To: design office
Subject: desktop robot arm for schools

We sell robotics lesson kits to secondary schools through specialist dealers. Teachers want a small arm that moves like an industrial one and survives pupils' hands. I want a five-axis desktop educational arm with a two-finger gripper whose faces stay parallel. Plan on 200 a year.

What it must do:
- Lift 0.2 kg anywhere within its reach, and hold it still while the class discusses the pose.
- Reach at least 350 mm from its turning axis to the fingertips, and turn through at least 240 degrees.
- Grip objects up to 55 mm across.
- Return to a taught point within 3 mm.
- Let a pupil change the gripper for another powered tool in 10 seconds, with bare hands.

Where it lives:
- Dry classrooms, on a desk shared with a laptop. The base may take 240 x 210 mm, and the whole arm may weigh 3 kg.
- It must stand free on a level desk in any pose with its load. It must also accept M5 bolts from below, for a board or our wheeled platform.
- Pupils must meet smooth covers, not the mechanism or loose wiring.

What it connects to:
- Our 12 V, 2 A mains adapter, with a 5.5 x 2.1 mm plug. The arm may draw 20 W.
- A computer, by a USB-B lead.
- The pump of our suction tool (12 V, 0.5 A, 5.5 x 2.5 mm plug) and a sensor module with a 4-way GX12 plug.

Safety and service:
- A stop button on the base must cut all drives, and the arm must not then fall freely.
- Dealers repair arms in their own workshops, so every drive must be replaceable with ordinary hand tools.

**Design reasoning**

**What full stretch asks of the joints**

The shoulder decides the arm. I take two links of 110 mm, and a wrist and gripper that put the fingertips about 190 mm beyond the wrist axis. With estimated masses the shoulder moment is 9.81 x (0.2 x 0.40 + 0.26 x 0.32 + 0.15 x 0.25 + 0.15 x 0.17 + 0.17 x 0.07) = 2.3 N m, for payload, hand, wrist, forearm and upper arm. The same sum gives 1.4 N m at the elbow and 0.65 N m at the wrist.

Links of 80 mm would just reach 350 mm, but the shoulder would still need about 1.9 N m. I keep 110 mm for the larger working area.

**Motors in the joints or in the base**

Motors in the base, with rods to the joints, would lighten the arm. The elbow servo weighs 75 g and the wrist-pitch servo 58 g, so moving them saves at most 9.81 x (0.075 x 0.11 + 0.058 x 0.22) = 0.21 N m. That doesn't pay for two rod trains, so each joint gets its own serial bus servo.

All five share one case size, and run on 12 V with encoders on their outputs. Shoulder and elbow get the stronger type, 4.9 N m at stall and 1.6 N m lasting. Yaw, wrist pitch and roll get 2.9 and 1.0 N m. Elbow and wrist stay within their lasting ratings; the shoulder doesn't at full stretch.

**A metal frame under printed covers**

Printed shells could carry the load themselves, but PETG creeps under a tight screw, and the output discs depend on tight screws. So a frame of 2 mm aluminium 5052 carries the arm. A bent cradle holds each pitch servo, and a bent yoke spans it. Four standard 45 mm hexagon spacers join a yoke to the next cradle.

Four M3 screws on a 14 mm circle clamp each yoke to its disc. At 0.9 N m each pulls about 0.9 / (0.2 x 0.003) = 1,500 N, so friction holds 4 x 1,500 x 0.15 x 0.007 = 6.3 N m, above the 4.9 N m stall. The yoke's other leg runs on the servo's rear stub in a flanged plain bush, pressed in from outside once the yoke is on.

The covers then carry no payload. Those of the links and wrist print in halves on their seams, and each pair closes with one screw, a dowel and two cheek screws. Snap caps hide the joints.

**Keeping the tipping moment out of the yaw servo**

If the turret sat on the servo's disc, 2.3 N m would pass into a plastic case 31 mm high: at least 2.3 / 0.031 = 74 N on each of its bearings. A 50 x 65 x 7 mm ball bearing takes this moment instead. The servo hangs from a plate on rubber grommets, so it follows the bearing and doesn't fight it.

The bus lead passes up through the hub with a slack loop. That covers 270 degrees without a slip ring.

**Standing free within 3 kg**

The base is 213 x 208 mm over its plate, which stands 11 mm proud of the cover at front and back. The plate is 4 mm steel because it is ballast: about 145 cm3 x 7.85 = 1.1 kg. In aluminium it would be 0.75 kg lighter, and the centre of mass at full stretch would reach the front edge.

In steel I estimate that it stays 26 mm inside the front edge and, reaching backward, 24 mm inside the back edge. A plate flush with the cover, 187 mm deep, would save 0.14 kg but leave only 12 and 10 mm, and a slope of 7 to 9 degrees would tip the arm. Two windows toward the front of the plate balance the two directions. Standing free, the controller holds the tool to 500 mm/s, and to 250 mm/s beyond 250 mm of reach.

**A gripper that stays parallel**

Fingers fixed to pivoting arms would turn by 50 degrees between shut and open, and squeeze objects out. Straight slides would need 27.5 mm of travel a side plus guide length. Two four-bar linkages with 37.5 mm links keep the pads parallel on plain pins, and open to 62 mm.

A 15-tooth pinion drives one of two meshing sectors of a 29-tooth gear. At the lasting 0.35 N m each finger presses with 0.35 / 2 / 0.0375 = 4.7 N. Rubber pads then hold 0.2 kg with a friction coefficient of 0.21.

The micro servo needs 6 V, so a small step-down regulator stands behind it.

**Changing tools by hand**

Screws fail the bare-hands demand. A 60 degree dovetail slides in from above until a lip meets its stop, and a spring ball holds it with at least 8.5 N. Gripper and payload weigh under 4.6 N, which leaves 3.9 N against the push of the spring contacts, or just under 1 N for each of the four. Their force isn't specified yet, so it isn't shown that the tool stays on upside down; contacts with a lighter push must be chosen. A thumb latch must lock it against knocks. The groove's mouth flares and the slide's nose tapers, which forgives about 2 mm of sideways error. Four spring contacts carry power and data.

**Power, stop and wiring**

A three-wire bus runs from servo to servo, mostly inside the covers. The stop button cuts the servo rail and puts 1 ohm across it, so the sinking arm drives its motors as brakes. With the adapter's plug pulled, the button alone would give no braking, so a relay on the board puts the rail on the same 1 ohm whenever power fails. Even at their full 4.7 rad/s the three pitch joints would feed it at most 4.7 x (2.3 + 1.4 + 0.65) = 20 W, or 4.5 A, and its contact bears 10 A. The servo header and bus plugs are rated at only 3 A, so the true current and how long it flows must be worked out, and stronger plugs fitted if they need them. The two jacks have different pins, so the adapter can't go into the pump socket. The board's five headers all differ too.

**Making 200 a year**

No piece repays a mould or die. Base cover, dome, shells, hood, caps and fingers are PETG prints. Most flat and bent metal is laser-cut, and the acrylic panels too. The yaw hub and housing are turned, the roll flange is turned and milled, and roll housing, coupling and gripper body are milled from 6061. Servos, bearings, spacers, pins, sockets and leads are bought.

**Assembly and service**

The base plate takes its posts, board and yaw drive first. The cover is plugged in while it stands behind the plate, then closed. Turntable, shoulder servo and dome follow. Each link frame is built aside with its servo plugged in, then hung on the joint before it. Shells and caps close over the frames, the gripper slides on, and the mat is glued on last.

**Check against the brief**

- Payload: not shown even for slow moves. The shoulder needs 2.3 N m against the 2.6 N m or so that the adapter's current leaves it, but only without the grip. Arm and lasting grip draw up to 1.5 + 0.27 = 1.77 A, and from 1.8 A on the controller slows the move, so lifting needs the shoulder's spring too. Holding still at full stretch is missed, because the shoulder's lasting rating is 1.6 N m. By estimate it holds for long only out to 210 to 320 mm, depending on the pose. A spring that draws the upper arm upright, from the front and from the back, must take at least 2.3 - 1.6 = 0.7 N m off the shoulder.
- Reach and turn: met, at least 402 mm (with the gripper wide open) and 270 degrees.
- Grip: met, 62 mm.
- Return within 3 mm: to be tested. One encoder step is 0.088 degrees, or 0.63 mm at full reach; gear play comes on top.
- Tool change: bare hands met as drawn, against a spring ball of at most 14 N, and the latch must keep it so; the 10 seconds are to be tested.
- Base size: met, 213 x 208 mm.
- Mass: not settled, to be checked with the changes. The budget was 2.3 kg; the pieces add up to about 2.8 kg. Latch, guard, sleeves and springs come on top, and must fit into the 0.2 kg that is left.
- Standing free: met on a level desk by estimate, to be tested. At full stretch a slope of about 16 degrees would tip it, so such work should be bolted down.
- M5 bolts: met, by four threads in the plate.
- Smooth covers: met on base and links. Missed at the gripper, whose links and pins are bare, and at shoulder, elbow and wrist, where some bus wire shows. The joint gaps are open and unsealed. A guard must cover the gripper's links, and sleeves of thin stretch cloth the joints. The covers nearly meet at the ends of travel, so it must be checked that they don't catch the cloth. They can also pinch a finger through it, so the controller must end the travel sooner.
- Pupils' hands: open. The load that a forced or knocked joint puts on the servo's gears must be worked out, then tested.
- 20 W: missed at full stretch. The arm's servos draw 1.5 A there and a lasting grip up to 0.27 A more, about 21 W before the shares of the logic and the relay's coil, which leaves the 2 A adapter little or no reserve. The 0.5 A pump would also exceed it there, so suction work must stay closer in. The shoulder's spring must be sized to cure this too.
- Connections: met, with all four sockets in the side recesses.
- Stop: all drives are cut, and the arm is braked with the adapter's plug pulled too; the sinking speed is to be tested both ways. The gripper goes dead too. A spring must hold the jaws shut, but weakly enough to free a caught finger by hand.
- Service: met for the five arm servos. It is missed for the gripper servo, which is soldered into one loom with a regulator bedded in silicone. The servo needs a keyed plug, and the hood must get room for it.

**To do next**

The model below still lacks these changes, and can't be released without them:

1. Draw the latch, guard, sleeves and plug, choose the spring contacts, and end the pitch joints' travel sooner.
2. Size both springs, and find room for them.
3. Repeat the sums for the shoulder and elbow moments, tipping, mass and power, and work out the braking current and the load on the servos' gears.

design.py (build123d, millimetres) builds the pieces and their assembly, and ends with product, the parts list, where each made piece names the folder of its shop programs. Its other words: bodies: what moves as one, the first standing still; joins: how the copies of a body hold; joints: a tree, each at 0 in the pose drawn; loops: pins that close a linkage; couples: gears, screws, belts and cables; cables: drawn only; order: each copy with the way it comes from, and how far; show: about six seconds of the product at work; yearly: how many are made in a year; spec: the ratings, loads, sizes and flows of such a product; drives: what moves each axis; tools: tool points with their payload. Part 1 of 3:

FILE: design.py
"""Five-axis desktop teaching arm with a quick-release parallel gripper."""

import functools
import math
from collections import namedtuple

from build123d import *


# ---------------------------------------------------------------- axes and pose
YAW_Y = -4  # the turret stands ahead of the base's middle
SHOULDER_Z = 139
LINK_L = 110
HEADING, UPPER_ANGLE, FORE_ANGLE, WRIST_ANGLE, JAW_ANGLE = -55, 132, 85, 21, 20
# the controller's limits: a little short of where covers meet or leads run out, and where the pads touch
HEADING_RANGE, UPPER_RANGE = (-225, 45), (5, 165)
ELBOW_RANGE, PITCH_RANGE, ROLL_RANGE, JAW_RANGE = (-92, 60), (-84, 66), (-90, 90), (-12.3, 38)

# ---------------------------------------------------------------- fasteners
M2_CLEAR, M25_CLEAR, M3_CLOSE, M3_CLEAR, M3_COARSE = 2.4, 2.9, 3.2, 3.4, 3.6
M3_SINK, M3_HEAD_ROOM = 6.8, 6.4
PITCH = {2: 0.4, 2.5: 0.45, 3: 0.5, 4: 0.7, 5: 0.8}
INSERT_D = 4
POST_AF, LONG_POST, YAW_POST, TURRET_POST, BOARD_POST, POST_STUD = 5.5, 45, 40, 25, 10, 6
LEAD_IN, SEAT_LEAD_IN, RUNNING = 0.4, 0.3, 0.04

# ---------------------------------------------------------------- bus servo, axis along z, tail toward -x
SERVO_NOSE, SERVO_TAIL, SERVO_W, SERVO_HALF = 10.1, 35.1, 24.7, 15.5
SERVO_HOLES = [(x, y) for x in (-8.3, -29) for y in (-10.25, 10.25)]
SERVO_THREAD, SERVO_SHAFT, SERVO_BOSS_D, SERVO_BOSS_ROOM, STUB_L = 5, 6, 10, 10.5, 3.5
IDLER_D, IDLER_L, IDLER_FLANGE = 8, 6, (12, 1)  # flanged plain bush 6 x 8 x 6 on the servo's stub
HORN_D, HORN_T, HORN_FACE, HORN_PCD = 20, 3.5, 19.5, 14  # 25T servo disc, 4 x M3
SOCKET_X, SOCKET_Y, SOCKET_DEEP = -15.5, 5.2, 5  # two 5264 bus sockets side by side in the back face, behind the stub
PLUG_W, PLUG_L, PLUG_ROOM, WIRE_D = 3.9, 9.9, 0.6, 1.3

# ---------------------------------------------------------------- base
MAT_T, PLATE_T, BASE_TOP, COVER_WALL, COVER_EDGE, RECESS_EDGE = 5, 4, 71, 2.6, 2, 1
DECK = MAT_T + PLATE_T
COVER_ROWS = [(DECK, 212, 186, 26), (40, 209, 185, 25.5), (BASE_TOP - COVER_EDGE, 198, 180, 23)]  # z, length, width, corner
PLATE_PROUD, PLATE_W = 0.5, 208  # deeper than the cover, against tipping
COVER_SCREWS = [(x, y) for x in (-74, 74) for y in (-68, 68)]
COVER_BOSS_D, COVER_WELL_D, COVER_FLOOR = 11, 7, 3
RECESS_Z, RECESS_MOUTH, RECESS_BACK = 35.5, (107, 118, 48, 22), (88, 102, 38, 17)  # x, length, height, corner
PANEL_L, PANEL_H, PANEL_T, PANEL_SCREW_Y, PANEL_PILOT = 129, 43, 5, 59.5, (2.3, 9.5)
JACK_Z, JACK_D, USB_HOLE, USB_EARS, SENSOR_D, PORT_Y = 2.5, 8, (12.6, 11.6), 28, 12, 32  # USB-B and GX12 sockets
BUTTON_L, SENSOR_L, USB_L, USB_SNOUT, JACK_L = 30, 16, 24, 3, 13
INLET_PIN, PUMP_PIN = 2, 2.5  # the adapter's plug doesn't go onto the pump jack's pin
BUTTONS = [(-46, 52), (46, 52)]
BUTTON_D, BUTTON_WELL_D, BUTTON_SUNK, BUTTON_WALL = 16, 21, 2, 3
LABELS = [(-45, 76), (45, 76)]
LABEL_L, LABEL_W, LABEL_T = 24, 10, 1
PORT_LABEL_X, PORT_LABEL = 96, (13, 66, 1)  # on the floor of the recess with the ports: width, length, corner
LABEL_PLAY, GLUE_LINE = 0.2, 0.1
BOARD_L, BOARD_W, BOARD_T, BOARD_R, BOARD_Y = 110, 52, 1.6, 3, 56
BOARD_HOLES = [(x, y) for x in (-50.5, 50.5) for y in (-21.5, 21.5)]
# JST headers, no two alike; mated is the height with the plug in
Series = namedtuple("Series", "name amps pitch hole rim width height mated")
XH, VH = Series("XH", 3, 2.5, 1, 4.9, 5.75, 7, 9.8), Series("VH", 10, 3.96, 1.7, 3.9, 8.5, 9.4, 16.5)
BOARD_PLUGS = {"Supply": (-39, 20, VH, 2), "Stop": (-16, 20, VH, 3), "Servo": (-27, -19, XH, 3), "Pump": (25, -19, XH, 2), "Sensor": (37, -19, XH, 4)}
BOARD_USB = (36, 0)
RELAY, RELAY_SIZE = (-28, 0), (19, 15.5, 15.5)
RELAY_PINS, RELAY_PIN_HOLE = [(RELAY[0] + x, RELAY[1] + y) for x, y in ((-7.1, 0), (-5.1, -6), (-5.1, 6), (7.1, -6), (7.1, 6))], 1.3
PLATE_WINDOWS, PLATE_WINDOW = [(-64, -29), (64, -29)], (60, 60, 8)  # clear of the edges; they set the centre of mass midway between front and back
BENCH_HOLES, BENCH_THREAD = [(x, y) for x in (-50, 50) for y in (-75, 60)], 5  # to bolt it to a board or to the wheeled platform
MAT_HOLE_D = 8

# ---------------------------------------------------------------- yaw joint
SHEET, BEND_R = 2, 2
YAW_BEARING = (50, 65, 7)  # 6810
YAW_OD, YAW_PCD, YAW_SHOULDER_D, RETAINER_ID = 80, 73, 61, 62
NIP = 0.1  # each ring of the bearing stands proud of its seat, so that its clamp bears on it
YAW_FOOT = DECK + YAW_POST
CABLE_HOLE_D, GROMMET_D, GROMMET_WALL, GROMMET_LIP = 11, 14, 1.5, 1  # a bus plug passes each hole; the slit bushes follow it
MOUNT_D, MOUNT_FLOAT, YAW_PLATE_D = 9, 0.5, 88  # the servo's plate rides on the posts in rubber, so that the 6810 alone guides the turret
YAW_PLATE_Z = YAW_FOOT - MOUNT_FLOAT - GROMMET_LIP - SHEET
YAW_SERVO_Z = YAW_PLATE_Z - SERVO_HALF
HUB_Z = YAW_SERVO_Z + HORN_FACE
HUB_BOSS_D, HUB_WELL_D, HUB_FLOOR, HUB_COLLAR_D, HUB_COLLAR_T, HUB_BUSH_L = 25, 20.5, 3, 54, 2, 12
HUB_SKIRT_D, HUB_SKIRT_H, HUB_REGISTER_D = 22, 1, HORN_D + 0.05  # centres the hub on the horn's rim
HUB_POSTS = [(x, y) for x in (-18.5, 18.5) for y in (-9, 9)]
HUB_CABLE, YAW_CABLE = (0, -18.3), (-24, 0)
TURNTABLE_D, TURNTABLE_T, TURNTABLE_CABLE = 88, 5, (-SOCKET_Y, -22.5)
WINDOW_D, WINDOW_PCD = 14, 64

# ---------------------------------------------------------------- link frames
YOKE_L, WRIST_YOKE_L, YOKE_W, YOKE_TAIL_W, YOKE_TAIL, TAIL_R = 25, 19.5, 22, 31, 32.5, 3
CRADLE_L = LINK_L - YOKE_L - LONG_POST
CRADLE_W, CRADLE_END, HORN_ROOM_D, YOKE_CENTRE_D = 27, 5, 21, 6.5
CRADLE_PLAY, CRADLE_LEAD_IN, SHELL_FIXING = 0.15, 0.8, (11.5, 0)  # play on each side of the servo
CRADLE_HALF = SERVO_HALF + CRADLE_PLAY
LINK_POSTS = [(y, z) for y in (-7.5, 7.5) for z in (-7, 7)]
TURNTABLE_Z = SHOULDER_Z - CRADLE_L - TURNTABLE_T
YAW_TOP = TURNTABLE_Z - TURRET_POST - SHEET
YAW_HOUSING_H, HUB_H = YAW_TOP - NIP - YAW_FOOT, YAW_TOP - NIP - HUB_Z

# ---------------------------------------------------------------- dome
DOME_FOOT, DOME_TOP, DOME_CEILING, DOME_GAP = 67, 116, 106, 0.8
DOME_ARC = [(53.6, 80), (49.5, 102), (38, DOME_TOP)]  # r, z
SKIRT_ARC = [(57, DOME_FOOT), (55.7, 86), (51.3, 104)]
DOME_ROOM = [(54.5, DOME_FOOT), (51.3, 82), (48.6, 96), (44.5, DOME_CEILING)]
STEP_Z, STEP_TILT, STEP_X, STEP_R = 91.5, 8, 1.6, 55.1
SCOOP_Z, SCOOP_W, SCOOP_R, DISC_SCOOP_R = 109.5, 52, 5.5, 30.5
DOME_SLOT = (40, 42, 3)
DOME_SCREWS, DOME_BOSS_D, DOME_BOSS_FLOOR = [(7, -26), (7, 26)], 10, 4

# ---------------------------------------------------------------- shells, x along the link, z toward its back
SHELL_HALF, SHELL_WALL, SHELL_EDGE = 24.5, 2.5, 5
BAND_W, BAND_HALF, BAND_DRAFT = 21.5, 27, 15
GROOVE_W, GROOVE_DEEP, SEAM_HALF, SEAM_LAND = 3.4, 1.1, 5, 1
SHOULDER_CAP, ELBOW_CAP, WRIST_CAP = 48.6, 42.6, 35
RIM_W, RIM_T, DISC_FACE, WRIST_DISC_FACE, HUB_W, JOINT_GAP = 4.7, 5, 29.5, 32.5, 2, 0.5
CAP_T, CAP_SKIRT, CAP_SUNK, PRINT_PLAY, SLOT_W, SLOT_DEEP, SLOT_END = 2.2, 1.6, 0.2, 0.25, 5, 1.2, 3
CAP_SLOT_ANGLES = (50, -43, -25)
CATCH_COUNT, CATCH_ARC, CATCH_DEEP, CATCH_H = 4, 34, 1, 2.4
BARB, BARB_R, BARB_H, ARM_L, ARM_H, ARM_SLIT = 0.6, 2.5, 1.2, 11, 1.7, 0.9
SHELL_RIB_L, SHELL_RIB_T, SHELL_RIB_TIP = 5, 2.5, 13
SHELL_BOSS_D, SHELL_SCREW_L, SHELL_SEAT, DOWEL_D, DOWEL_L, DOWEL_BOSS_D = 7.6, 25, 20.6, 3, 12, 6.4
Link = namedtuple("Link", "depths outline grooves cap slot next_d screw dowel")
UPPER = Link(
    depths=(27.3, 27.4, 20),
    outline=[(0, 0), (17, -22.5), (20, -24), (20, -35), (80, -35), (81, -18), (83, -15), (95, -15), (LINK_L, 0), (93, 19), (93, 35), (17, 35), (17, 22)],
    grooves=[((32, 9), (45, 25)), ((86, 9), (74, 22)), ((35, -9), (49, -25)), ((83, -9), (68, -23.5))],
    cap=SHOULDER_CAP, slot=CAP_SLOT_ANGLES[0], next_d=ELBOW_CAP + 2 * RIM_W, screw=(60, -18.5), dowel=(56, 22))
FORE = Link(
    depths=(25.3, 24.6, 17.5),
    outline=[(0, 0), (17, -19), (24, -21.5), (24, -35), (69.5, -35), (69.5, -19), (77, -18), (93.5, -15), (LINK_L, 0), (92, 16), (92, 35), (12, 35), (12, 22)],
    grooves=[((29, 9), (39, 22.5)), ((87, 9), (78, 19.5)), ((29, -9), (42, -22.5)), ((91, -9), (80, -20.5))],
    cap=ELBOW_CAP, slot=CAP_SLOT_ANGLES[1], next_d=WRIST_CAP + 2 * HUB_W, screw=(60, -15), dowel=(52, 19.5))
WRIST_L, WRIST_TOP, WRIST_BOTTOM, WRIST_TOP_R, WRIST_BOTTOM_R = 63.5, 23.3, -41, 7, 4
WRIST_BAND, WRIST_BAND_HALF, WRIST_BAND_END = (-13.3, 2.5), 26.3, 62.5
CHIN_ROWS = [(0, 21.5, 21.2), (24, 21.5, 21.2), (WRIST_L, SHELL_HALF - 0.3, 21.3)]  # x, half width under the band and at the bottom
CHIN_ROOM_HALF = 19.4
WRIST_OUTLINE = [(0, 0), (8.7, -26.7), (20.5, -43), (70, -43), (70, 50), (12.5, 50), (12.5, 21)]
WRIST_GROOVES = [((18, 1), (29, 19)), ((62, 2), (43.5, 18))]
WRIST_SCREW, WRIST_SEAT, WRIST_DOWEL = (58, -30), 18.5, (36, 18.5)
WRIST_CABLE_R, WRIST_CABLE_TOP, ROLL_LIP_D = 21.4, 3, 29
LUG_EYE, LUG_R, LUG_FOOT, PRONG_T, LUG_BOSS = (54, 36), 6.5, 45, 2.8, (9.5, 7.5, 4.5)

# ---------------------------------------------------------------- roll joint and coupling, along the wrist's x
ROLL_BEARING = (20, 32, 7)  # 6804
ROLL_SERVO_X = WRIST_YOKE_L + SERVO_HALF
ROLL_HOUSING_D, ROLL_HOUSING_H, ROLL_ROOM_D, ROLL_FILLET = 35.5, 11.5, 30.6, 4.5
ROLL_TAIL_W, NEST_H, NEST_PLAY, NEST_R = 28, 1.5, 0.05, 2.8  # the housing nests on the servo's case
ROLL_SEAT_D, ROLL_FLOAT = ROLL_BEARING[1] + 0.02, 0.4  # the outer ring slides, so that only the horn sets the flange's place
ROLL_BEARING_X = ROLL_SERVO_X + SERVO_HALF + ROLL_HOUSING_H - ROLL_BEARING[2]
FLANGE_D, FLANGE_T, FLANGE_FACE, FLANGE_COLLAR_D = 45, 3, 67, 23
FLANGE_L = FLANGE_FACE - ROLL_SERVO_X - HORN_FACE
REGISTER_D, PILOT_H, PILOT_ROOM = 24, 1, 4.5
PILOT_D = REGISTER_D - RUNNING
COUPLING_SCREWS = [(x, y) for x in (-10, 10) for y in (-14, 14)]
TOOL_CABLE, TOOL_CABLE_D, TOOL_CABLE_SLIT = (-19.5, 0), 4, 2.5  # the finished lead is laid in from the rim
COUPLING_D, COUPLING_FOOT, COUPLING_BOSS_D, COUPLING_H, FLUTE_D, COUPLING_FILLET = 42, 5, 35, 16, 6.2, 2.8
COUPLING_TOP, COUPLING_FLAT, COUPLING_BLOCK_W, CONTACT_LUG = 18, -15.5, 21.8, -26
DOVETAIL_W, DOVETAIL_DEEP, DOVETAIL_ANGLE, DOVETAIL_PLAY = 17, 5, 60, 0.05
MOUTH_L, MOUTH_ANGLE, MOUTH_EDGE = 4, 15, 1.2  # the groove's mouth flares and the slide's nose tapers by as much
DETENT, DETENT_D, DETENT_L, DETENT_BALL, DETENT_PROUD = (-9, 0), 4, 9, 2.5, 0.58  # the ball stands 0.8 proud when free
DIMPLE, DIMPLE_D, SLIDE_RAMP = (DETENT[0] + 0.25, 0), 2.5, 1.5  # off the ball, which so draws the tool onto its stop
CONTACT_SCREWS, CONTACT_W, CONTACT_EAR_T, CONTACT_X, CONTACT_PITCH = [(-22.8, -7.5), (-22.8, 7.5)], 10.4, 2.5, -18, 2.5
CONTACTS, PADS_FOOT, PADS_SCREWS = 4, (8.5, 19), [(5, -6.5), (5, 6.5)]  # the foot lies under the gear cover
TOOL_PLATE_L, TOOL_PLATE_W, TOOL_PLATE_T, TOOL_LIP = 35, 30, 3, 10
TOOL_PLATE_END = COUPLING_TOP + TOOL_PLATE_T - TOOL_PLATE_L
SLIDE_T, SLIDE_LAND = DOVETAIL_DEEP - 2 * DOVETAIL_PLAY, 0.7
SLIDE_W = DOVETAIL_W - 2 * DOVETAIL_PLAY * (1 + 2 / math.tan(math.radians(DOVETAIL_ANGLE)))
SLIDE_SCREWS = [(-2.5, 0), (10, 0)]

# ---------------------------------------------------------------- gripper, from the middle of its back face
GRIPPER_X, GRIPPER_Z = FLANGE_FACE + COUPLING_H + TOOL_PLATE_T, 3
MODULE, SECTOR_TEETH, PINION_TEETH, BACKLASH, GEAR_T = 0.8, 29, 15, 0.08, 4
DRIVE_TEETH, FOLLOWER_TEETH, SECTOR_HUB_D, DRIVE_PIN_R, DRIVE_PIN_D = (-8, 4), (-4, 4), 7, 6.5, 2
TOOTH = 360 / SECTOR_TEETH
JAW_LINK, CARRIER_L, HEEL_ANGLE, PIN_HOLE = 37.5, 21, 40, 2.5
INNER_PIVOT = Vector(30.6, MODULE * SECTOR_TEETH / 2)
ALONG_HEEL = Vector(1, 0).rotate(Axis.Z, -HEEL_ANGLE)
OFF_HEEL = ALONG_HEEL.rotate(Axis.Z, 90)
OUTER_PIVOT = INNER_PIVOT - ALONG_HEEL * CARRIER_L
PINION_ANGLE = -90 - 5 * TOOTH  # a tooth of the drive sector points at the pinion
PINION = INNER_PIVOT + Vector(MODULE * (SECTOR_TEETH + PINION_TEETH) / 2, 0).rotate(Axis.Z, PINION_ANGLE)
BODY_HALF, GEAR_ROOF, BODY_CORNER, BODY_BLEND, NOTCH_W, NOTCH_DEEP = 8.2, 4.2, 1, 6, 4.4, 6.2
BODY_SIDE = [(0, 19), (8, 28.3), (24, 28.3), (34, 15.5), (42, 9)]
GEAR_COVER_SIDE, GEAR_COVER_T = [(1.5, 18.5), (20, 18.5), (33, 15), (42, 8)], 6
GEAR_ROOM_D, GEAR_ROOM_SIDES, GEAR_ROOM_R, PINION_ROOM_D, PINION_ROOF, SERVO_FLOOR = 26.4, (-18.3, 20.8), 2.2, 16.6, -3.4, -4.2
GEAR_COVER_SCREWS, GEAR_COVER_SUNK, GEAR_PIN_SUNK, COUNTERBORE_D = [(5, -15), (5, 15)], 2.6, 1.6, 5
EAR_THREAD, COVER_THREAD, BACK_THREAD = 5, 5.5, 6
COVER_POCKET_X, COVER_POCKET, COVER_POCKET_DEEP = 17, (16, 29, 4.5), 4.5
BODY_SCREWS = [(-10.5, -GRIPPER_Z), (10.5, -GRIPPER_Z)]  # y, z
JAW_LINK_T, FORK_IN, FORK_OUT, ROOT_HALF, LASER_R = 5, 8.45, 12.5, 4, 2.5
RUNG, INNER_FORK = (21, 28.5), (17, 23, 24)
CARRIER_T, CARRIER_NOTCH = 6, (2.5, 5.4)
FINGER_SCREWS = [(s - CARRIER_L, z) for s in (6.2, 17.2) for z in (-5, 5)]
FINGER_T, FINGER_W, FINGER_FACE, FINGER_L, FINGER_CORNER, FINGER_KNEE, FINGER_EDGE = 3.5, 24, -2.2, 37, 4, 4, 1
RIB_T, RIB_FROM, RIB_TO, SERRATION, SERRATION_DEEP = 4, -11, 35, 2, 0.5
PAD_D, PAD_T, PAD_X, WAFFLE = 18, 2, 25.5, 2.6
MICRO_L, MICRO_W, MICRO_H, MICRO_NOSE, MICRO_OFFSET, MICRO_HOLES, MICRO_EAR_T, SPLINE_D = 23.2, 12.1, 19.5, 7, 5.5, 28, 2, 4.9
MICRO = PINION - Vector(0, MICRO_OFFSET)
EAR_SCREWS = [(MICRO.X, MICRO.Y - MICRO_HOLES / 2), (MICRO.X, MICRO.Y + MICRO_HOLES / 2)]
REGULATOR_L, REGULATOR_W, REGULATOR_T, REGULATOR_R = 17, 11, 4.5, 1.7  # the servo's step-down regulator, over its sleeve
REGULATOR_PLAY, REGULATOR_SUNK = 0.3, 9  # it stands in a seat behind the servo, under the hood's hump
REGULATOR_X, REGULATOR_FLOOR = MICRO.X - MICRO_W / 2 - REGULATOR_PLAY - REGULATOR_T / 2, BODY_HALF - REGULATOR_SUNK
GRIPPER_BACK = Plane((0, 0, 0), x_dir=(0, -1, 0), z_dir=(-1, 0, 0))
HOOD_L, HOOD_W, HOOD_H, HOOD_WALL, HOOD_R, HOOD_HUMP, HOOD_TOE, HOOD_FLANGE = 15.6, 36.4, 22.5, 1.3, 4, 23, 4.8, 2
HOOD_SCREWS = [(4.2, MICRO.Y - 14.5), (4.2, MICRO.Y + 14.5)]

ON_FLOOR = (Align.CENTER, Align.CENTER, Align.MIN)
HANGING = (Align.CENTER, Align.CENTER, Align.MAX)


def circle_of(pcd, first=45, count=4):
    return [(pcd / 2 * math.cos(a), pcd / 2 * math.sin(a)) for a in (math.radians(first + k * 360 / count) for k in range(count))]


HORN_HOLES = circle_of(HORN_PCD)
YAW_HOLES = circle_of(YAW_PCD)
YAW_POSTS = [(x, y + YAW_Y) for x, y in YAW_HOLES]
BOARD_POSTS = [(x, y + BOARD_Y) for x, y in BOARD_HOLES]
PLATE_SCREWS = COVER_SCREWS + YAW_POSTS + BOARD_POSTS
TURNTABLE_WINDOWS = circle_of(WINDOW_PCD, 0, 2) + circle_of(WINDOW_PCD)


# ================================================================ shared features
def bores(plane, points, d, depth):
    """Flat-ended holes, from the plane inward."""
    with Locations(plane), Locations(*points):
        Cylinder(d / 2, depth, align=HANGING, mode=Mode.SUBTRACT)


def bosses(plane, points, d, height):
    with Locations(plane), Locations(*points):
        Cylinder(d / 2, height, align=ON_FLOOR)


def countersinks(plane, points, d):
    with Locations(plane), Locations(*points):
        Cone(0, d / 2, d / 2, align=HANGING, mode=Mode.SUBTRACT)


def tapped(plane, points, d, depth):
    """Blind threads, with the tap drill three pitches deeper."""
    core, run_out = d - PITCH[d], 3 * PITCH[d]
    bores(plane, points, d, depth)
    bores(plane, points, core, depth + run_out)
    with Locations(plane.offset(-depth - run_out)), Locations(*points):
        Cone(0, core / 2, 0.3 * core, align=HANGING, mode=Mode.SUBTRACT)


def level(z):
    return Plane.XY.offset(z)


def underside(z):
    """Faces down; its y is the piece's -y."""
    return Plane((0, 0, z), x_dir=(1, 0, 0), z_dir=(0, 0, -1))


def rounded(plane, length, width, corner):
    with BuildSketch(plane) as s:
        RectangleRounded(length, width, corner)
    return s.sketch


def outline(plane, points, corner=0):
    with BuildSketch(plane) as s:
        with BuildLine():
            Polyline(*points, close=True)
        make_face()
        if corner:
            fillet(s.vertices(), corner)
    return s.sketch


def plug_window(plane):
    """Over both sockets of a servo whose axis and length are the plane's z and x."""
    return rounded(plane.shift_origin(plane.from_local_coords((SOCKET_X, 0))), PLUG_W + 2 * PLUG_ROOM, 2 * SOCKET_Y + PLUG_L + 2 * PLUG_ROOM, 1)


def both_sides(half):
    return [*half, *((x, -y) for x, y in reversed(half))]


def corners_near(sketch, *points):
    return [sketch.vertices().sort_by_distance((x, y, 0))[0] for x, y in points]


def turned(points):
    """A body of revolution about z through (r, z) points."""
    with BuildPart() as p:
        revolve(outline(Plane.XZ, points), Axis.Z)
    return p.part


# ================================================================ base
def plate_outline():
    _, length, _, corner = COVER_ROWS[0]
    return rounded(Plane.XY, length + 2 * PLATE_PROUD, PLATE_W, corner + PLATE_PROUD)


def make_base_mat():
    with BuildPart() as p:
        extrude(plate_outline(), MAT_T)
        bores(level(MAT_T), PLATE_SCREWS + BENCH_HOLES, MAT_HOLE_D, MAT_T)
    return p.part


def make_base_plate():
    with BuildPart() as p:
        extrude(plate_outline(), PLATE_T)
        with BuildSketch(), Locations(*PLATE_WINDOWS):
            RectangleRounded(*PLATE_WINDOW)
        extrude(amount=PLATE_T, mode=Mode.SUBTRACT)
        bores(level(PLATE_T), BENCH_HOLES, BENCH_THREAD, PLATE_T)
        bores(level(PLATE_T), PLATE_SCREWS, M3_CLEAR, PLATE_T)
        countersinks(underside(0), [(x, -y) for x, y in PLATE_SCREWS], M3_SINK)
    return p.part


@functools.cache
def cover_form(inset):
    with BuildPart() as p:
        loft([rounded(level(z), length - 2 * inset, width - 2 * inset, corner - inset) for z, length, width, corner in COVER_ROWS])
    return p.part


def recess_form(grow, past):
    """The funnel of the side recess on +x."""
    with BuildPart() as p:
        loft([rounded(Plane.YZ.offset(x + way * past).shift_origin((x + way * past, 0, RECESS_Z)), length + 2 * grow, height + 2 * grow, corner + grow)
              for way, (x, length, height, corner) in ((1, RECESS_MOUTH), (-1, RECESS_BACK))])
    return p.part


@functools.cache
def recess_wall():
    with BuildPart() as p:
        add(recess_form(COVER_WALL - 0.4, 0))
        bosses(Plane.YZ.offset(RECESS_BACK[0]), [(y, RECESS_Z) for y in (-PANEL_SCREW_Y, PANEL_SCREW_Y)], 8, 16)
        add(cover_form(COVER_WALL / 2), mode=Mode.INTERSECT)
    return p.part


def recess_floor():
    """Where the ports' plate lies, on the slope of the recess on +x."""
    mouth, back = (Vector(x, 0, RECESS_Z - height / 2) for x, _, height, _ in (RECESS_MOUTH, RECESS_BACK))
    slope = mouth - back
    return Plane(back + slope * ((PORT_LABEL_X - back.X) / slope.X), x_dir=slope, z_dir=slope.cross(Vector(0, 1, 0)))


def make_base_cover():
    top, (z, length, width, corner) = level(BASE_TOP), COVER_ROWS[-1]
    post_top = DECK + LONG_POST
    with BuildPart() as p:
        add(cover_form(0))
        add(cover_form(COVER_WALL), mode=Mode.SUBTRACT)
        loft([rounded(level(z), length, width, corner), rounded(top, length - 2 * COVER_EDGE, width - 2 * COVER_EDGE, corner - COVER_EDGE)])
        extrude(rounded(level(z), length - COVER_WALL, width - COVER_WALL, corner - COVER_WALL / 2), COVER_EDGE - COVER_WALL)
        # side recesses, with the panels' screw holes behind them
        for turn in (0, 180):
            add(recess_wall(), rotation=(0, 0, turn))
            add(recess_form(0, 0.01), rotation=(0, 0, turn), mode=Mode.SUBTRACT)
        chamfer([edge for face in p.faces().sort_by(Axis.X, reverse=True) if abs(face.center().X) > RECESS_BACK[0] and face.area > 3000
                 for wire in face.inner_wires() for edge in wire.edges() if cover_form(0).shell().distance_to(edge @ 0.5) < 0.01], RECESS_EDGE)
        extrude(rounded(recess_floor(), *(size + 2 * LABEL_PLAY for size in PORT_LABEL[:2]), PORT_LABEL[2]), LABEL_T / 2, both=True, mode=Mode.SUBTRACT)
        for way in (1, -1):
            bores(Plane((way * RECESS_BACK[0], 0, RECESS_Z), x_dir=(0, 1, 0), z_dir=(-way, 0, 0)), [(-PANEL_SCREW_Y, 0), (PANEL_SCREW_Y, 0)], *PANEL_PILOT)
        # sunk screws into the corner posts
        bosses(level(post_top), COVER_SCREWS, COVER_BOSS_D, z - post_top)
        bores(top, COVER_SCREWS, COVER_WELL_D, BASE_TOP - post_top - COVER_FLOOR)
        bores(top, COVER_SCREWS, M3_CLEAR, BASE_TOP - post_top)
        countersinks(top, COVER_SCREWS, COVER_WELL_D + 2 * LEAD_IN)
        # wells for the 16 mm buttons, and pockets for their plates
        bosses(level(BASE_TOP - BUTTON_SUNK - BUTTON_WALL), BUTTONS, BUTTON_WELL_D + 4, BUTTON_WALL)
        bores(top, BUTTONS, BUTTON_WELL_D, BUTTON_SUNK)
        bores(top, BUTTONS, BUTTON_D + 0.4, BUTTON_SUNK + BUTTON_WALL)
        with BuildSketch(top), Locations(*LABELS):
            SlotOverall(LABEL_L + 2 * LABEL_PLAY, LABEL_W + 2 * LABEL_PLAY)
        extrude(amount=-LABEL_T, mode=Mode.SUBTRACT)
        # opening for the dome
        bores(top, [(0, YAW_Y)], 2 * (SKIRT_ARC[0][0] + DOME_GAP), 2 * COVER_WALL)
    return p.part


def panel_blank():
    with BuildPart() as p:
        extrude(rounded(Plane.XY, PANEL_L, PANEL_H, 12), PANEL_T)
        bores(level(PANEL_T), [(-PANEL_SCREW_Y, 0), (PANEL_SCREW_Y, 0)], M3_COARSE, PANEL_T)
    return p.part


def make_power_panel():
    with BuildPart() as p:
        add(panel_blank())
        bores(level(PANEL_T), [(0, JACK_Z)], JACK_D + 0.2, PANEL_T)
    return p.part


def make_port_panel():
    with BuildPart() as p:
        add(panel_blank())
        extrude(rounded(Plane.XY, *USB_HOLE, 1), PANEL_T, mode=Mode.SUBTRACT)
        bores(level(PANEL_T), [(-USB_EARS / 2, 0), (USB_EARS / 2, 0)], M3_COARSE, PANEL_T)
        bores(level(PANEL_T), [(-PORT_Y, 0)], JACK_D + 0.2, PANEL_T)
        bores(level(PANEL_T), [(PORT_Y, 0)], SENSOR_D + 0.2, PANEL_T)
    return p.part


def make_button_plate():
    with BuildPart() as p:
        with BuildSketch():
            SlotOverall(LABEL_L, LABEL_W)
        extrude(amount=LABEL_T)
    return p.part


def make_port_plate():
    with BuildPart() as p:
        extrude(rounded(Plane.XY, *PORT_LABEL), LABEL_T)
    return p.part


def make_controller_board():
    with BuildPart() as p:
        extrude(rounded(Plane.XY, BOARD_L, BOARD_W, BOARD_R), BOARD_T)
        bores(level(BOARD_T), BOARD_HOLES, M3_CLOSE, BOARD_T)
        bores(level(BOARD_T), RELAY_PINS, RELAY_PIN_HOLE, BOARD_T)
        for x, y, series, ways in BOARD_PLUGS.values():
            with Locations((x, y)), GridLocations(series.pitch, 0, ways, 1):
                Cylinder(series.hole / 2, BOARD_T, align=ON_FLOOR, mode=Mode.SUBTRACT)
    return p.part


# ================================================================ yaw joint and turret
def make_yaw_plate():
    with BuildPart() as p:
        Cylinder(YAW_PLATE_D / 2, SHEET, align=ON_FLOOR)
        bores(level(SHEET), [(0, 0)], HORN_ROOM_D, SHEET)
        bores(level(SHEET), [(-y, x) for x, y in SERVO_HOLES], M2_CLEAR, SHEET)
        bores(level(SHEET), YAW_HOLES, MOUNT_D, SHEET)
        bores(level(SHEET), [YAW_CABLE], GROMMET_D, SHEET)
    return p.part


def yaw_housing_profile():
    r, seat, h = YAW_OD / 2, YAW_BEARING[1] / 2, YAW_HOUSING_H
    room, floor = seat + 0.5, h + NIP - YAW_BEARING[2]
    return [(room, 0), (r - LEAD_IN, 0), (r, LEAD_IN), (r, h - LEAD_IN), (r - LEAD_IN, h), (seat + LEAD_IN, h), (seat, h - LEAD_IN),
            (seat, floor), (YAW_SHOULDER_D / 2, floor), (YAW_SHOULDER_D / 2, floor - 3), (room, floor - 3)]


def make_yaw_housing():
    with BuildPart() as p:
        add(turned(yaw_housing_profile()))  # seat for the 6810 bearing
        bores(level(YAW_HOUSING_H), YAW_HOLES, M3_COARSE, YAW_HOUSING_H)  # wide: the housing takes its place from the horn
    return p.part


def make_bearing_retainer():
    with BuildPart() as p:
        Cylinder(YAW_OD / 2 + 1, SHEET, align=ON_FLOOR)
        bores(level(SHEET), [(0, 0)], RETAINER_ID, SHEET)
        bores(level(SHEET), YAW_HOLES, M3_COARSE, SHEET)
    return p.part


def yaw_hub_profile():
    boss, seat, collar = HUB_BOSS_D / 2, YAW_BEARING[0] / 2, HUB_COLLAR_D / 2
    shoulder = HUB_H + NIP - YAW_BEARING[2]
    under = shoulder - HUB_COLLAR_T
    return [(HUB_SKIRT_D / 2, -HUB_SKIRT_H), (HUB_SKIRT_D / 2, 0), (boss - LEAD_IN, 0), (boss, LEAD_IN), (boss, under), (collar - LEAD_IN, under), (collar, under + LEAD_IN), (collar, shoulder),
            (seat, shoulder), (seat, HUB_H - LEAD_IN), (seat - LEAD_IN, HUB_H)]


def hub_register():
    r = HUB_REGISTER_D / 2
    return [(r, 0), (r, SEAT_LEAD_IN - HUB_SKIRT_H), (r + SEAT_LEAD_IN, -HUB_SKIRT_H)]


def make_yaw_hub():
    top = level(HUB_H)
    with BuildPart() as p:
        add(turned([(0, 0), *hub_register(), *yaw_hub_profile(), (0, HUB_H)]))  # seat for the 6810 bearing
        bores(top, [(0, 0)], HUB_WELL_D, HUB_H - HUB_FLOOR)
        bores(top, [(0, 0)], YOKE_CENTRE_D, HUB_H)
        bores(top, HORN_HOLES, M3_CLEAR, HUB_H)
        bores(top, [HUB_CABLE], CABLE_HOLE_D, HUB_H)
        bores(top, HUB_POSTS, 3, HUB_H)
    return p.part


def make_hub_clamp():
    """The turret's posts draw it down on the bearing's inner ring."""
    with BuildPart() as p:
        Cylinder(HUB_COLLAR_D / 2, SHEET, align=ON_FLOOR)
        bores(level(SHEET), [(0, 0)], HORN_ROOM_D, SHEET)
        bores(level(SHEET), HUB_POSTS, M3_CLEAR, SHEET)
        bores(level(SHEET), [HUB_CABLE], CABLE_HOLE_D + 0.6, SHEET)
    return p.part


def make_turntable():
    top = level(TURNTABLE_T)
    with BuildPart() as p:
        Cylinder(TURNTABLE_D / 2, TURNTABLE_T, align=ON_FLOOR)
        bores(top, HUB_POSTS, M3_CLEAR, TURNTABLE_T)
        bores(top, [(z, y) for y, z in LINK_POSTS] + DOME_SCREWS, 3, TURNTABLE_T)
        bores(top, [TURNTABLE_CABLE], CABLE_HOLE_D, TURNTABLE_T)
        bores(top, TURNTABLE_WINDOWS, WINDOW_D, TURNTABLE_T)
    return p.part


def dome_form(arc):
    with BuildPart() as p:
        with BuildSketch(Plane.XZ):
            with BuildLine():
                ThreePointArc(*arc)
                Polyline(arc[2], (0, arc[2][1]), (0, arc[0][1]), arc[0])
            make_face()
        revolve(axis=Axis.Z)
    return p.part


def make_dome():
    table = TURNTABLE_Z + TURNTABLE_T
    with BuildPart() as p:
        # the skirt ends in a bevelled step that rises toward the back
        add(dome_form(SKIRT_ARC))
        with Locations(Location((STEP_X, 0, STEP_Z), (0, STEP_TILT, 0)) * Pos(0, 0, -40)):
            Cone(STEP_R + 40, STEP_R - 10, 50, align=ON_FLOOR, rotation=(0, 0, 180), mode=Mode.INTERSECT)
        add(dome_form(DOME_ARC))
        add(turned([(0, DOME_FOOT), *DOME_ROOM, (0, DOME_CEILING)]), mode=Mode.SUBTRACT)
        bosses(level(table), DOME_SCREWS, DOME_BOSS_D, DOME_CEILING - table)
        # scoops for the upper arm and for its discs
        extrude(rounded(Plane.YZ.shift_origin((0, 0, SCOOP_Z + 10)), SCOOP_W, 20, SCOOP_R), 60, mode=Mode.SUBTRACT)
        bores(Plane.XZ.offset(60), [(0, SHOULDER_Z)], 2 * DISC_SCOOP_R, 120)
        extrude(rounded(level(table), *DOME_SLOT), DOME_TOP - table, mode=Mode.SUBTRACT)
        bores(level(DOME_TOP), DOME_SCREWS, M3_HEAD_ROOM, DOME_TOP - table - DOME_BOSS_FLOOR)
        bores(level(DOME_TOP), DOME_SCREWS, M3_CLEAR, DOME_TOP - table)
    return p.part


# ================================================================ link frames
def channel(web, inside, tip, width):
    """A bent U: the web's outer face at x = web, legs to x = tip at y = +-inside."""
    way, outside = math.copysign(1, web - tip), inside + SHEET
    with BuildPart() as p:
        with BuildSketch() as s:
            add(outline(Plane.XY, both_sides([(web, outside), (tip, outside), (tip, inside), (web - way * SHEET, inside)])))
            fillet(corners_near(s, (web, outside), (web, -outside)), BEND_R + SHEET)
            fillet(corners_near(s, (web - way * SHEET, inside), (web - way * SHEET, -inside)), BEND_R)
        extrude(amount=width / 2, both=True)
    return p.part


def yoke_form(length):
    far = HORN_FACE + SHEET
    with BuildPart() as p:
        add(channel(length, HORN_FACE, -YOKE_W, YOKE_W))
        with BuildSketch(Plane.XZ):
            Circle(YOKE_W / 2)
            Rectangle(2 * length, 2 * YOKE_W, align=(Align.MIN, Align.CENTER))
        extrude(amount=far + 1, both=True, mode=Mode.INTERSECT)
        # both legs are alike: one is screwed to the horn, the other takes the idler bush once the yoke is on
        bores(Plane.XZ.offset(far), HORN_HOLES, M3_CLOSE, 2 * far)
        bores(Plane.XZ.offset(far), [(0, 0)], IDLER_D, 2 * far)
        bores(Plane.XZ.offset(far), [SHELL_FIXING], 3, 2 * far)
    return p.part


def make_yoke():
    with BuildPart() as p:
        add(yoke_form(YOKE_L))
        bores(Plane.YZ.offset(YOKE_L), LINK_POSTS, M3_CLEAR, SHEET)
    return p.part


def make_wrist_yoke():
    web = Plane.YZ.offset(WRIST_YOKE_L)
    with BuildPart() as p:
        add(yoke_form(WRIST_YOKE_L))
        extrude(rounded(web.shift_origin((WRIST_YOKE_L, 0, -YOKE_TAIL / 2)), YOKE_TAIL_W, YOKE_TAIL, TAIL_R), -SHEET)
        bores(web, [(y, x) for x, y in SERVO_HOLES], M2_CLEAR, SHEET)
        bores(web, [(0, 0)], SERVO_BOSS_ROOM, SHEET)
        extrude(plug_window(Plane(web.origin, x_dir=(0, 0, 1), z_dir=(1, 0, 0))), -SHEET, mode=Mode.SUBTRACT)
    return p.part


def make_cradle():
    far, mouth = CRADLE_HALF + SHEET, CRADLE_HALF + CRADLE_LEAD_IN
    with BuildPart() as p:
        add(channel(-CRADLE_L, CRADLE_HALF, -CRADLE_END, CRADLE_W))
        extrude(outline(Plane.XY, both_sides([(-CRADLE_END, mouth), (-CRADLE_END - CRADLE_LEAD_IN, CRADLE_HALF)])), CRADLE_W, both=True, mode=Mode.SUBTRACT)
        bores(Plane.XZ.offset(far), [(0, 0)], HORN_ROOM_D, 2 * far)
        bores(Plane.XZ.offset(far), SERVO_HOLES, M2_CLEAR, 2 * far)
        extrude(plug_window(Plane.XZ), far, both=True, mode=Mode.SUBTRACT)
        bores(Plane.YZ.offset(SHEET - CRADLE_L), LINK_POSTS, M3_CLEAR, SHEET)
    return p.part


# ================================================================ shells: each is drawn as the right half, toward -y
def side(y):
    return Plane.XZ.offset(y)


def link_form(link, inset):
    root, middle, tip = (depth - inset for depth in link.depths)
    with BuildPart() as p:
        with BuildSketch(Plane.XZ):
            with BuildLine():
                for way in (1, -1):
                    ThreePointArc((0, way * root), (LINK_L / 2, way * middle), (LINK_L, way * tip))
                Line((0, root), (0, -root))
                Line((LINK_L, tip), (LINK_L, -tip))
            make_face()
        extrude(amount=SHELL_HALF - inset, dir=(0, -1, 0))
        fillet(p.edges().filter_by(GeomType.CIRCLE).group_by(Axis.Y)[0], SHELL_EDGE - inset)
    return p.part


def groove_sketch(grooves):
    """Each groove slants over the side, then runs straight across the front or back."""
    with BuildSketch(Plane.XZ) as s:
        for (x0, z0), (x1, z1) in grooves:
            slant = GROOVE_W / 2 * math.hypot(x1 - x0, z1 - z0) / abs(z1 - z0)
            knee, out = z1 + math.copysign(1.5, z1), math.copysign(32, z1)
            add(outline(Plane.XY, [(x0 - slant, z0), (x1 - slant, z1), (x1 - GROOVE_W / 2, knee), (x1 - GROOVE_W / 2, out),
                                   (x1 + GROOVE_W / 2, out), (x1 + GROOVE_W / 2, knee), (x1 + slant, z1), (x0 + slant, z0)]))
    return s.sketch


def joint_disc(cap, face):
    """The round cheek of a joint, with the pad that bears on the yoke."""
    inner, pad, hub, rim = SHELL_HALF - SHELL_WALL, HORN_FACE + SHEET, cap / 2 + HUB_W, cap / 2 + RIM_W
    with BuildPart() as p:
        add(turned([(0, pad), (YOKE_W / 2, pad), (YOKE_W / 2, inner), (hub, inner), (hub, face - RIM_T), (rim, face - RIM_T),
                    (rim, face - LEAD_IN), (rim - LEAD_IN, face), (0, face)]), rotation=(90, 0, 0))
        bosses(side(pad), [SHELL_FIXING], SHELL_BOSS_D, inner - pad)
    return p.part


def segments(inner, outer, low, high, start, arc):
    """A part of a ring about z at each of a cap's catches; the first catch lies on +x."""
    with BuildPart() as one:
        revolve(outline(Plane.XZ.rotated((0, 0, start)), [(inner, low), (outer, low), (outer, high), (inner, high)]), Axis.Z, arc)
    with BuildPart() as p, PolarLocations(0, CATCH_COUNT):
        add(one.part)
    return p.part


def barb_places(cap):
    return circle_of(cap - 2 * (CATCH_DEEP - BARB + BARB_R), 0, CATCH_COUNT)


def cap_seat(cap, face, angle):
    r, floor = cap / 2 + PRINT_PLAY, side(SHELL_HALF).location * Rot(0, 0, angle)
    bores(side(face), [(0, 0)], 2 * r, face - SHELL_HALF)
    with Locations(floor):
        add(segments(cap / 2 - CATCH_DEEP, r + 0.5, 0, CATCH_H, -CATCH_ARC / 2, CATCH_ARC))
    bores(Plane(floor).offset(BARB_H + PRINT_PLAY), barb_places(cap), 2 * (BARB_R + PRINT_PLAY), BARB_H + PRINT_PLAY)
    with Locations(side(face)):
        Cone(r - 0.1, r + 0.3, 0.4, align=HANGING, mode=Mode.SUBTRACT)
    bores(side(SHELL_HALF), [SHELL_FIXING], M3_CLEAR, SHELL_HALF)


def link_room(link):
    """The hollow of a shell, which leaves a land along the seam of the front wall."""
    with BuildPart() as p:
        add(link_form(link, SHELL_WALL))
        Box(LINK_L, SEAM_HALF, LINK_L, align=(Align.MIN, Align.MAX, Align.MAX), mode=Mode.SUBTRACT)
        add(link_form(link, SHELL_WALL + SEAM_LAND))
    return p.part

@functools.cache
def link_half(link_name):
    link = {"upper": UPPER, "fore": FORE}[link_name]
    with BuildPart() as p:
        add(link_form(link, 0))
        extrude(groove_sketch(link.grooves), SHELL_HALF, dir=(0, -1, 0), mode=Mode.SUBTRACT)
        add(link_form(link, GROOVE_DEEP))
        with BuildSketch(side(SHELL_HALF - GROOVE_DEEP)):
            Rectangle(LINK_L, BAND_W, align=(Align.MIN, Align.CENTER))
        extrude(amount=BAND_HALF - SHELL_HALF + GROOVE_DEEP, taper=BAND_DRAFT)
        add(link_room(link), mode=Mode.SUBTRACT)
        extrude(outline(side(-1), link.outline), DISC_FACE + 2, dir=(0, -1, 0), mode=Mode.INTERSECT)
        bores(side(DISC_FACE), [(LINK_L, 0)], link.next_d + 2 * JOINT_GAP, DISC_FACE)
        add(joint_disc(link.cap, DISC_FACE))
        cap_seat(link.cap, DISC_FACE, link.slot)
        bosses(side(0), [link.screw], SHELL_BOSS_D, SHELL_HALF - SHELL_WALL + 0.5)
        bosses(side(SHELL_SEAT - 3), [link.screw], SHELL_BOSS_D + 2, SHELL_HALF - SHELL_SEAT + 1)
        bosses(side(0), [link.dowel], DOWEL_BOSS_D, SHELL_HALF - SHELL_WALL)
        bores(Plane.XZ.reverse(), [(link.dowel[0], -link.dowel[1])], DOWEL_D + 0.2, DOWEL_L / 2 + 0.2)
        # two ribs straddle the cradle and steady the far end
        wall, low = SHELL_WALL / 2 - SHELL_HALF, CRADLE_W / 2 + PRINT_PLAY
        rib = [(wall, low), (-SHELL_RIB_TIP - 1, low), (-SHELL_RIB_TIP, low + 1), (-SHELL_RIB_TIP, low + SHELL_RIB_T), (wall, low + SHELL_RIB_T)]
        for way in (1, -1):
            extrude(outline(Plane.YZ.offset(LINK_L - CRADLE_L), [(y, way * z) for y, z in rib]), SHELL_RIB_L, dir=(1, 0, 0))
    return p.part


def wrist_top_form(inset, bottom):
    half, top = SHELL_HALF - inset, WRIST_TOP - inset
    with BuildPart() as p:
        with BuildSketch(Plane.YZ) as s:
            add(outline(Plane.XY, [(0, bottom), (0, top), (-half, top), (-half, bottom)]))
            fillet(corners_near(s, (-half, top)), WRIST_TOP_R - inset)
        extrude(amount=WRIST_L - (inset if inset == SHELL_WALL else 0), dir=(1, 0, 0))
    return p.part


def chin_section(x, top, high, low, bottom, corner):
    with BuildSketch(Plane.YZ.offset(x)) as s:
        add(outline(Plane.XY, [(0, bottom), (0, top), (-high, top), (-low, bottom)]))
        fillet(corners_near(s, (-low, bottom)), corner)
    return s.sketch


@functools.cache
def wrist_half():
    low, high = WRIST_BAND
    with BuildPart() as p:
        add(wrist_top_form(0, low))
        extrude(groove_sketch(WRIST_GROOVES), SHELL_HALF, dir=(0, -1, 0), mode=Mode.SUBTRACT)
        add(wrist_top_form(GROOVE_DEEP, low))
        extrude(outline(Plane.YZ, [(0, low), (0, high + 0.8), (-SHELL_HALF, high + 0.8), (-WRIST_BAND_HALF, high), (-WRIST_BAND_HALF, low)]), WRIST_BAND_END, dir=(1, 0, 0))
        loft([chin_section(x, low, upper, lower, WRIST_BOTTOM, WRIST_BOTTOM_R) for x, upper, lower in CHIN_ROWS], ruled=True)
        add(wrist_top_form(SHELL_WALL, -YOKE_W / 2 - 0.3), mode=Mode.SUBTRACT)
        extrude(chin_section(0, 0, CHIN_ROOM_HALF, CHIN_ROOM_HALF, WRIST_BOTTOM + SHELL_WALL, 2.5), WRIST_L - SHELL_WALL, dir=(1, 0, 0), mode=Mode.SUBTRACT)
        extrude(outline(side(-1), WRIST_OUTLINE), WRIST_DISC_FACE + 2, dir=(0, -1, 0), mode=Mode.INTERSECT)
        add(joint_disc(WRIST_CAP, WRIST_DISC_FACE))
        cap_seat(WRIST_CAP, WRIST_DISC_FACE, CAP_SLOT_ANGLES[2])
        bosses(side(0), [WRIST_SCREW], SHELL_BOSS_D - 0.4, CHIN_ROOM_HALF + 0.5)
        bosses(side(0), [WRIST_DOWEL], DOWEL_BOSS_D, SHELL_HALF - 3 * SHELL_WALL)
        bores(Plane.XZ.reverse(), [(WRIST_DOWEL[0], -WRIST_DOWEL[1])], DOWEL_D + 0.2, DOWEL_L / 2 + 0.2)
        # the front closes round the roll housing; below it the tool lead swings in an arc
        with BuildSketch(Plane.YZ.offset(WRIST_L)):
            Circle(WRIST_CABLE_R)
            with Locations((0, WRIST_CABLE_TOP)):
                Rectangle(2 * WRIST_CABLE_R, WRIST_CABLE_R, align=(Align.CENTER, Align.MIN), mode=Mode.SUBTRACT)
            Circle(ROLL_HOUSING_D / 2 + 0.25)
        extrude(amount=-SHELL_WALL, mode=Mode.SUBTRACT)
        # a lip keeps the bearing's outer ring in its seat
        with BuildSketch(Plane.YZ.offset(WRIST_L)):
            Circle(ROLL_HOUSING_D / 2 + 1)
            Circle(ROLL_LIP_D / 2, mode=Mode.SUBTRACT)
            with Locations((0, WRIST_CABLE_TOP)):
                Rectangle(WRIST_CABLE_R, WRIST_CABLE_R, align=(Align.MAX, Align.MIN), mode=Mode.INTERSECT)
        extrude(amount=ROLL_BEARING_X + ROLL_BEARING[2] + ROLL_FLOAT - WRIST_L)
        # camera lug: half of the middle prong, and an outer one
        for start, thick in ((0, PRONG_T / 2), (1.5 * PRONG_T, PRONG_T)):
            extrude(lug_sketch(start), thick, dir=(0, -1, 0))
        bores(side(3 * PRONG_T), [LUG_EYE], M3_CLEAR, 3 * PRONG_T)
    return p.part


def lug_sketch(y):
    eye, feet = Vector(*LUG_EYE), []
    for way, foot in ((1, Vector(LUG_FOOT, WRIST_TOP)), (-1, Vector(WRIST_L, WRIST_TOP))):
        to_eye = eye - foot
        feet.append((foot, foot + to_eye.rotate(Axis.Z, way * math.degrees(math.asin(LUG_R / to_eye.length))).normalized() * math.sqrt(to_eye.length ** 2 - LUG_R ** 2)))
    (back, back_top), (front, front_top) = feet
    with BuildSketch(side(y)) as s:
        with BuildLine():
            Polyline(back_top, back, front, front_top)
            ThreePointArc(front_top, eye + Vector(0, LUG_R), back_top)
        make_face()
    return s.sketch


def right_shell(half, screw, seat):
    with BuildPart() as p:
        add(half)
        bores(side(BAND_HALF), [screw], M3_HEAD_ROOM, BAND_HALF - seat)
        bores(side(BAND_HALF), [screw], M3_CLEAR, BAND_HALF)
        # the pad centres on the idler bush's flange, and keeps it in
        bores(side(HORN_FACE + SHEET + IDLER_FLANGE[1] + 0.2), [(0, 0)], IDLER_FLANGE[0] + 2 * PRINT_PLAY, SHEET)
    return p.part


def left_shell(half, screw):
    with BuildPart() as p:
        add(half)
        mirror(about=Plane.XZ, mode=Mode.REPLACE)
        bores(side(0), [screw], INSERT_D, 8)  # M3 heat-set insert
        bores(side(0), HORN_HOLES, M3_HEAD_ROOM, SHELL_HALF)  # the pad is keyed on the heads of the horn's screws
    return p.part


def make_upper_shell_right():
    return right_shell(link_half("upper"), UPPER.screw, SHELL_SEAT)


def make_upper_shell_left():
    return left_shell(link_half("upper"), UPPER.screw)


def make_forearm_shell_right():
    return right_shell(link_half("fore"), FORE.screw, SHELL_SEAT)


def make_forearm_shell_left():
    return left_shell(link_half("fore"), FORE.screw)


def make_wrist_shell_right():
    return right_shell(wrist_half(), WRIST_SCREW, WRIST_SEAT)


def make_wrist_shell_left():
    root, tip, length = LUG_BOSS
    with BuildPart() as p:
        add(left_shell(wrist_half(), WRIST_SCREW))
        with Locations(Plane((LUG_EYE[0], 2.5 * PRONG_T, LUG_EYE[1]), z_dir=(0, 1, 0))):
            Cone(root / 2, tip / 2, length, align=ON_FLOOR)
            Cylinder(INSERT_D / 2, length, align=ON_FLOOR, mode=Mode.SUBTRACT)  # M3 heat-set insert
    return p.part


def cap_form(d, face):
    """Four sprung barbs snap into pockets in the seat; a turn of the slot cams them out, and the cap comes free."""
    r, h = d / 2, face - CAP_SUNK - SHELL_HALF
    skirt, under = r - CATCH_DEEP - PRINT_PLAY, h - CAP_T
    inside, reach, per_mm = skirt - CAP_SKIRT, BARB + PRINT_PLAY, math.degrees(1 / skirt)
    with BuildPart() as p:
        add(turned([(0, h), (r - 0.3, h), (r, h - 0.3), (r, under + LEAD_IN), (r - LEAD_IN, under), (skirt, under), (skirt, 0), (0, 0)]))
        with Locations(*barb_places(d)):
            add(turned([(0, 0), (BARB_R - reach - 0.1, 0), (BARB_R, reach + 0.1), (BARB_R, BARB_H), (0, BARB_H)]))
        bores(level(under), [(0, 0)], 2 * inside, under)
        start = -(BARB_R + ARM_SLIT) * per_mm
        add(segments(inside - 0.5, skirt + 0.1, ARM_H, ARM_H + ARM_SLIT, start, ARM_L * per_mm - start), mode=Mode.SUBTRACT)
        add(segments(inside - 0.5, skirt + 0.1, 0, ARM_H, start, ARM_SLIT * per_mm), mode=Mode.SUBTRACT)
        with Locations((0, 0, h)):
            Box(d - 2 * SLOT_END, SLOT_W, SLOT_DEEP, align=HANGING, mode=Mode.SUBTRACT)
    return p.part


def make_shoulder_cap():
    return cap_form(SHOULDER_CAP, DISC_FACE)


def make_elbow_cap():
    return cap_form(ELBOW_CAP, DISC_FACE)


def make_wrist_cap():
    return cap_form(WRIST_CAP, WRIST_DISC_FACE)


# ================================================================ roll joint and coupling: z along the roll axis, x up
def roll_housing_outline():
    half = ROLL_TAIL_W / 2
    neck = math.sqrt((ROLL_HOUSING_D / 2) ** 2 - half ** 2)
    with BuildSketch() as s:
        Circle(ROLL_HOUSING_D / 2)
        Rectangle(YOKE_TAIL, ROLL_TAIL_W, align=(Align.MAX, Align.CENTER))
        fillet(corners_near(s, (-neck, half), (-neck, -half)), ROLL_FILLET)
        fillet(corners_near(s, (-YOKE_TAIL, half), (-YOKE_TAIL, -half)), TAIL_R)
    return s.sketch


def servo_nest():
    """Open toward the servo's tail."""
    length = 2 * SERVO_TAIL
    return rounded(Plane((SERVO_NOSE + NEST_PLAY - length / 2, 0, 0)), length, SERVO_W + 2 * NEST_PLAY, NEST_R)


def make_roll_housing():
    top = level(ROLL_HOUSING_H)
    with BuildPart() as p:
        extrude(roll_housing_outline().moved(Pos(0, 0, -NEST_H)), NEST_H + SHEET)
        extrude(servo_nest(), -NEST_H, mode=Mode.SUBTRACT)
        Cylinder(ROLL_HOUSING_D / 2, ROLL_HOUSING_H, align=ON_FLOOR)
        bores(top, [(0, 0)], ROLL_SEAT_D, ROLL_BEARING[2] + ROLL_FLOAT)  # sliding seat for the 6804 bearing
        bores(top, [(0, 0)], ROLL_ROOM_D, ROLL_HOUSING_H - SHEET)
        bores(top, [(0, 0)], HORN_ROOM_D, ROLL_HOUSING_H + NEST_H)
        with Locations(top):
            Cone(ROLL_SEAT_D / 2 - 1, ROLL_SEAT_D / 2 + SEAT_LEAD_IN, 1 + SEAT_LEAD_IN, align=HANGING, mode=Mode.SUBTRACT)
        bores(level(SHEET), SERVO_HOLES, M2_CLEAR, SHEET)
    return p.part


def roll_flange_profile():
    seat, collar, r = ROLL_BEARING[0] / 2, FLANGE_COLLAR_D / 2, FLANGE_D / 2
    stop, back = ROLL_BEARING_X + ROLL_BEARING[2] - ROLL_SERVO_X - HORN_FACE, FLANGE_L - FLANGE_T
    return [(seat - LEAD_IN, 0), (seat, LEAD_IN), (seat, stop), (collar, stop), (collar, back), (r, back), (r, FLANGE_L - LEAD_IN), (r - LEAD_IN, FLANGE_L),
            (PILOT_D / 2, FLANGE_L), (PILOT_D / 2, FLANGE_L + PILOT_H - 0.3), (PILOT_D / 2 - 0.3, FLANGE_L + PILOT_H)]


def cable_slit(z, depth):
    """From the tool lead's hole out through the rim."""
    bores(level(z), [TOOL_CABLE], TOOL_CABLE_D, depth)
    with Locations((*TOOL_CABLE, z)):
        Box(COUPLING_D, TOOL_CABLE_SLIT, depth, align=(Align.MAX, Align.CENTER, Align.MAX), mode=Mode.SUBTRACT)


def make_roll_flange():
    top = FLANGE_L + PILOT_H
    with BuildPart() as p:
        add(turned([(0, 0), *roll_flange_profile(), (0, top)]))  # seat for the 6804 bearing
        bores(level(top), [(0, 0)], HUB_WELL_D, PILOT_H)
        bores(level(top), [(0, 0)], YOKE_CENTRE_D, top)
        bores(level(top), HORN_HOLES, M3_CLEAR, top)
        bores(level(FLANGE_L), COUPLING_SCREWS, 2.5, FLANGE_T)
        cable_slit(FLANGE_L, FLANGE_T)
    return p.part


def coupling_foot():
    """A disc with the lug for the contacts."""
    half = COUPLING_BLOCK_W / 2
    neck = math.sqrt((COUPLING_D / 2) ** 2 - half ** 2)
    with BuildSketch() as s:
        Circle(COUPLING_D / 2)
        Rectangle(-CONTACT_LUG, COUPLING_BLOCK_W, align=(Align.MAX, Align.CENTER))
        fillet(corners_near(s, (-neck, half), (-neck, -half)), COUPLING_FILLET)
        fillet(corners_near(s, (CONTACT_LUG, half), (CONTACT_LUG, -half)), 1.5)
    return s.sketch
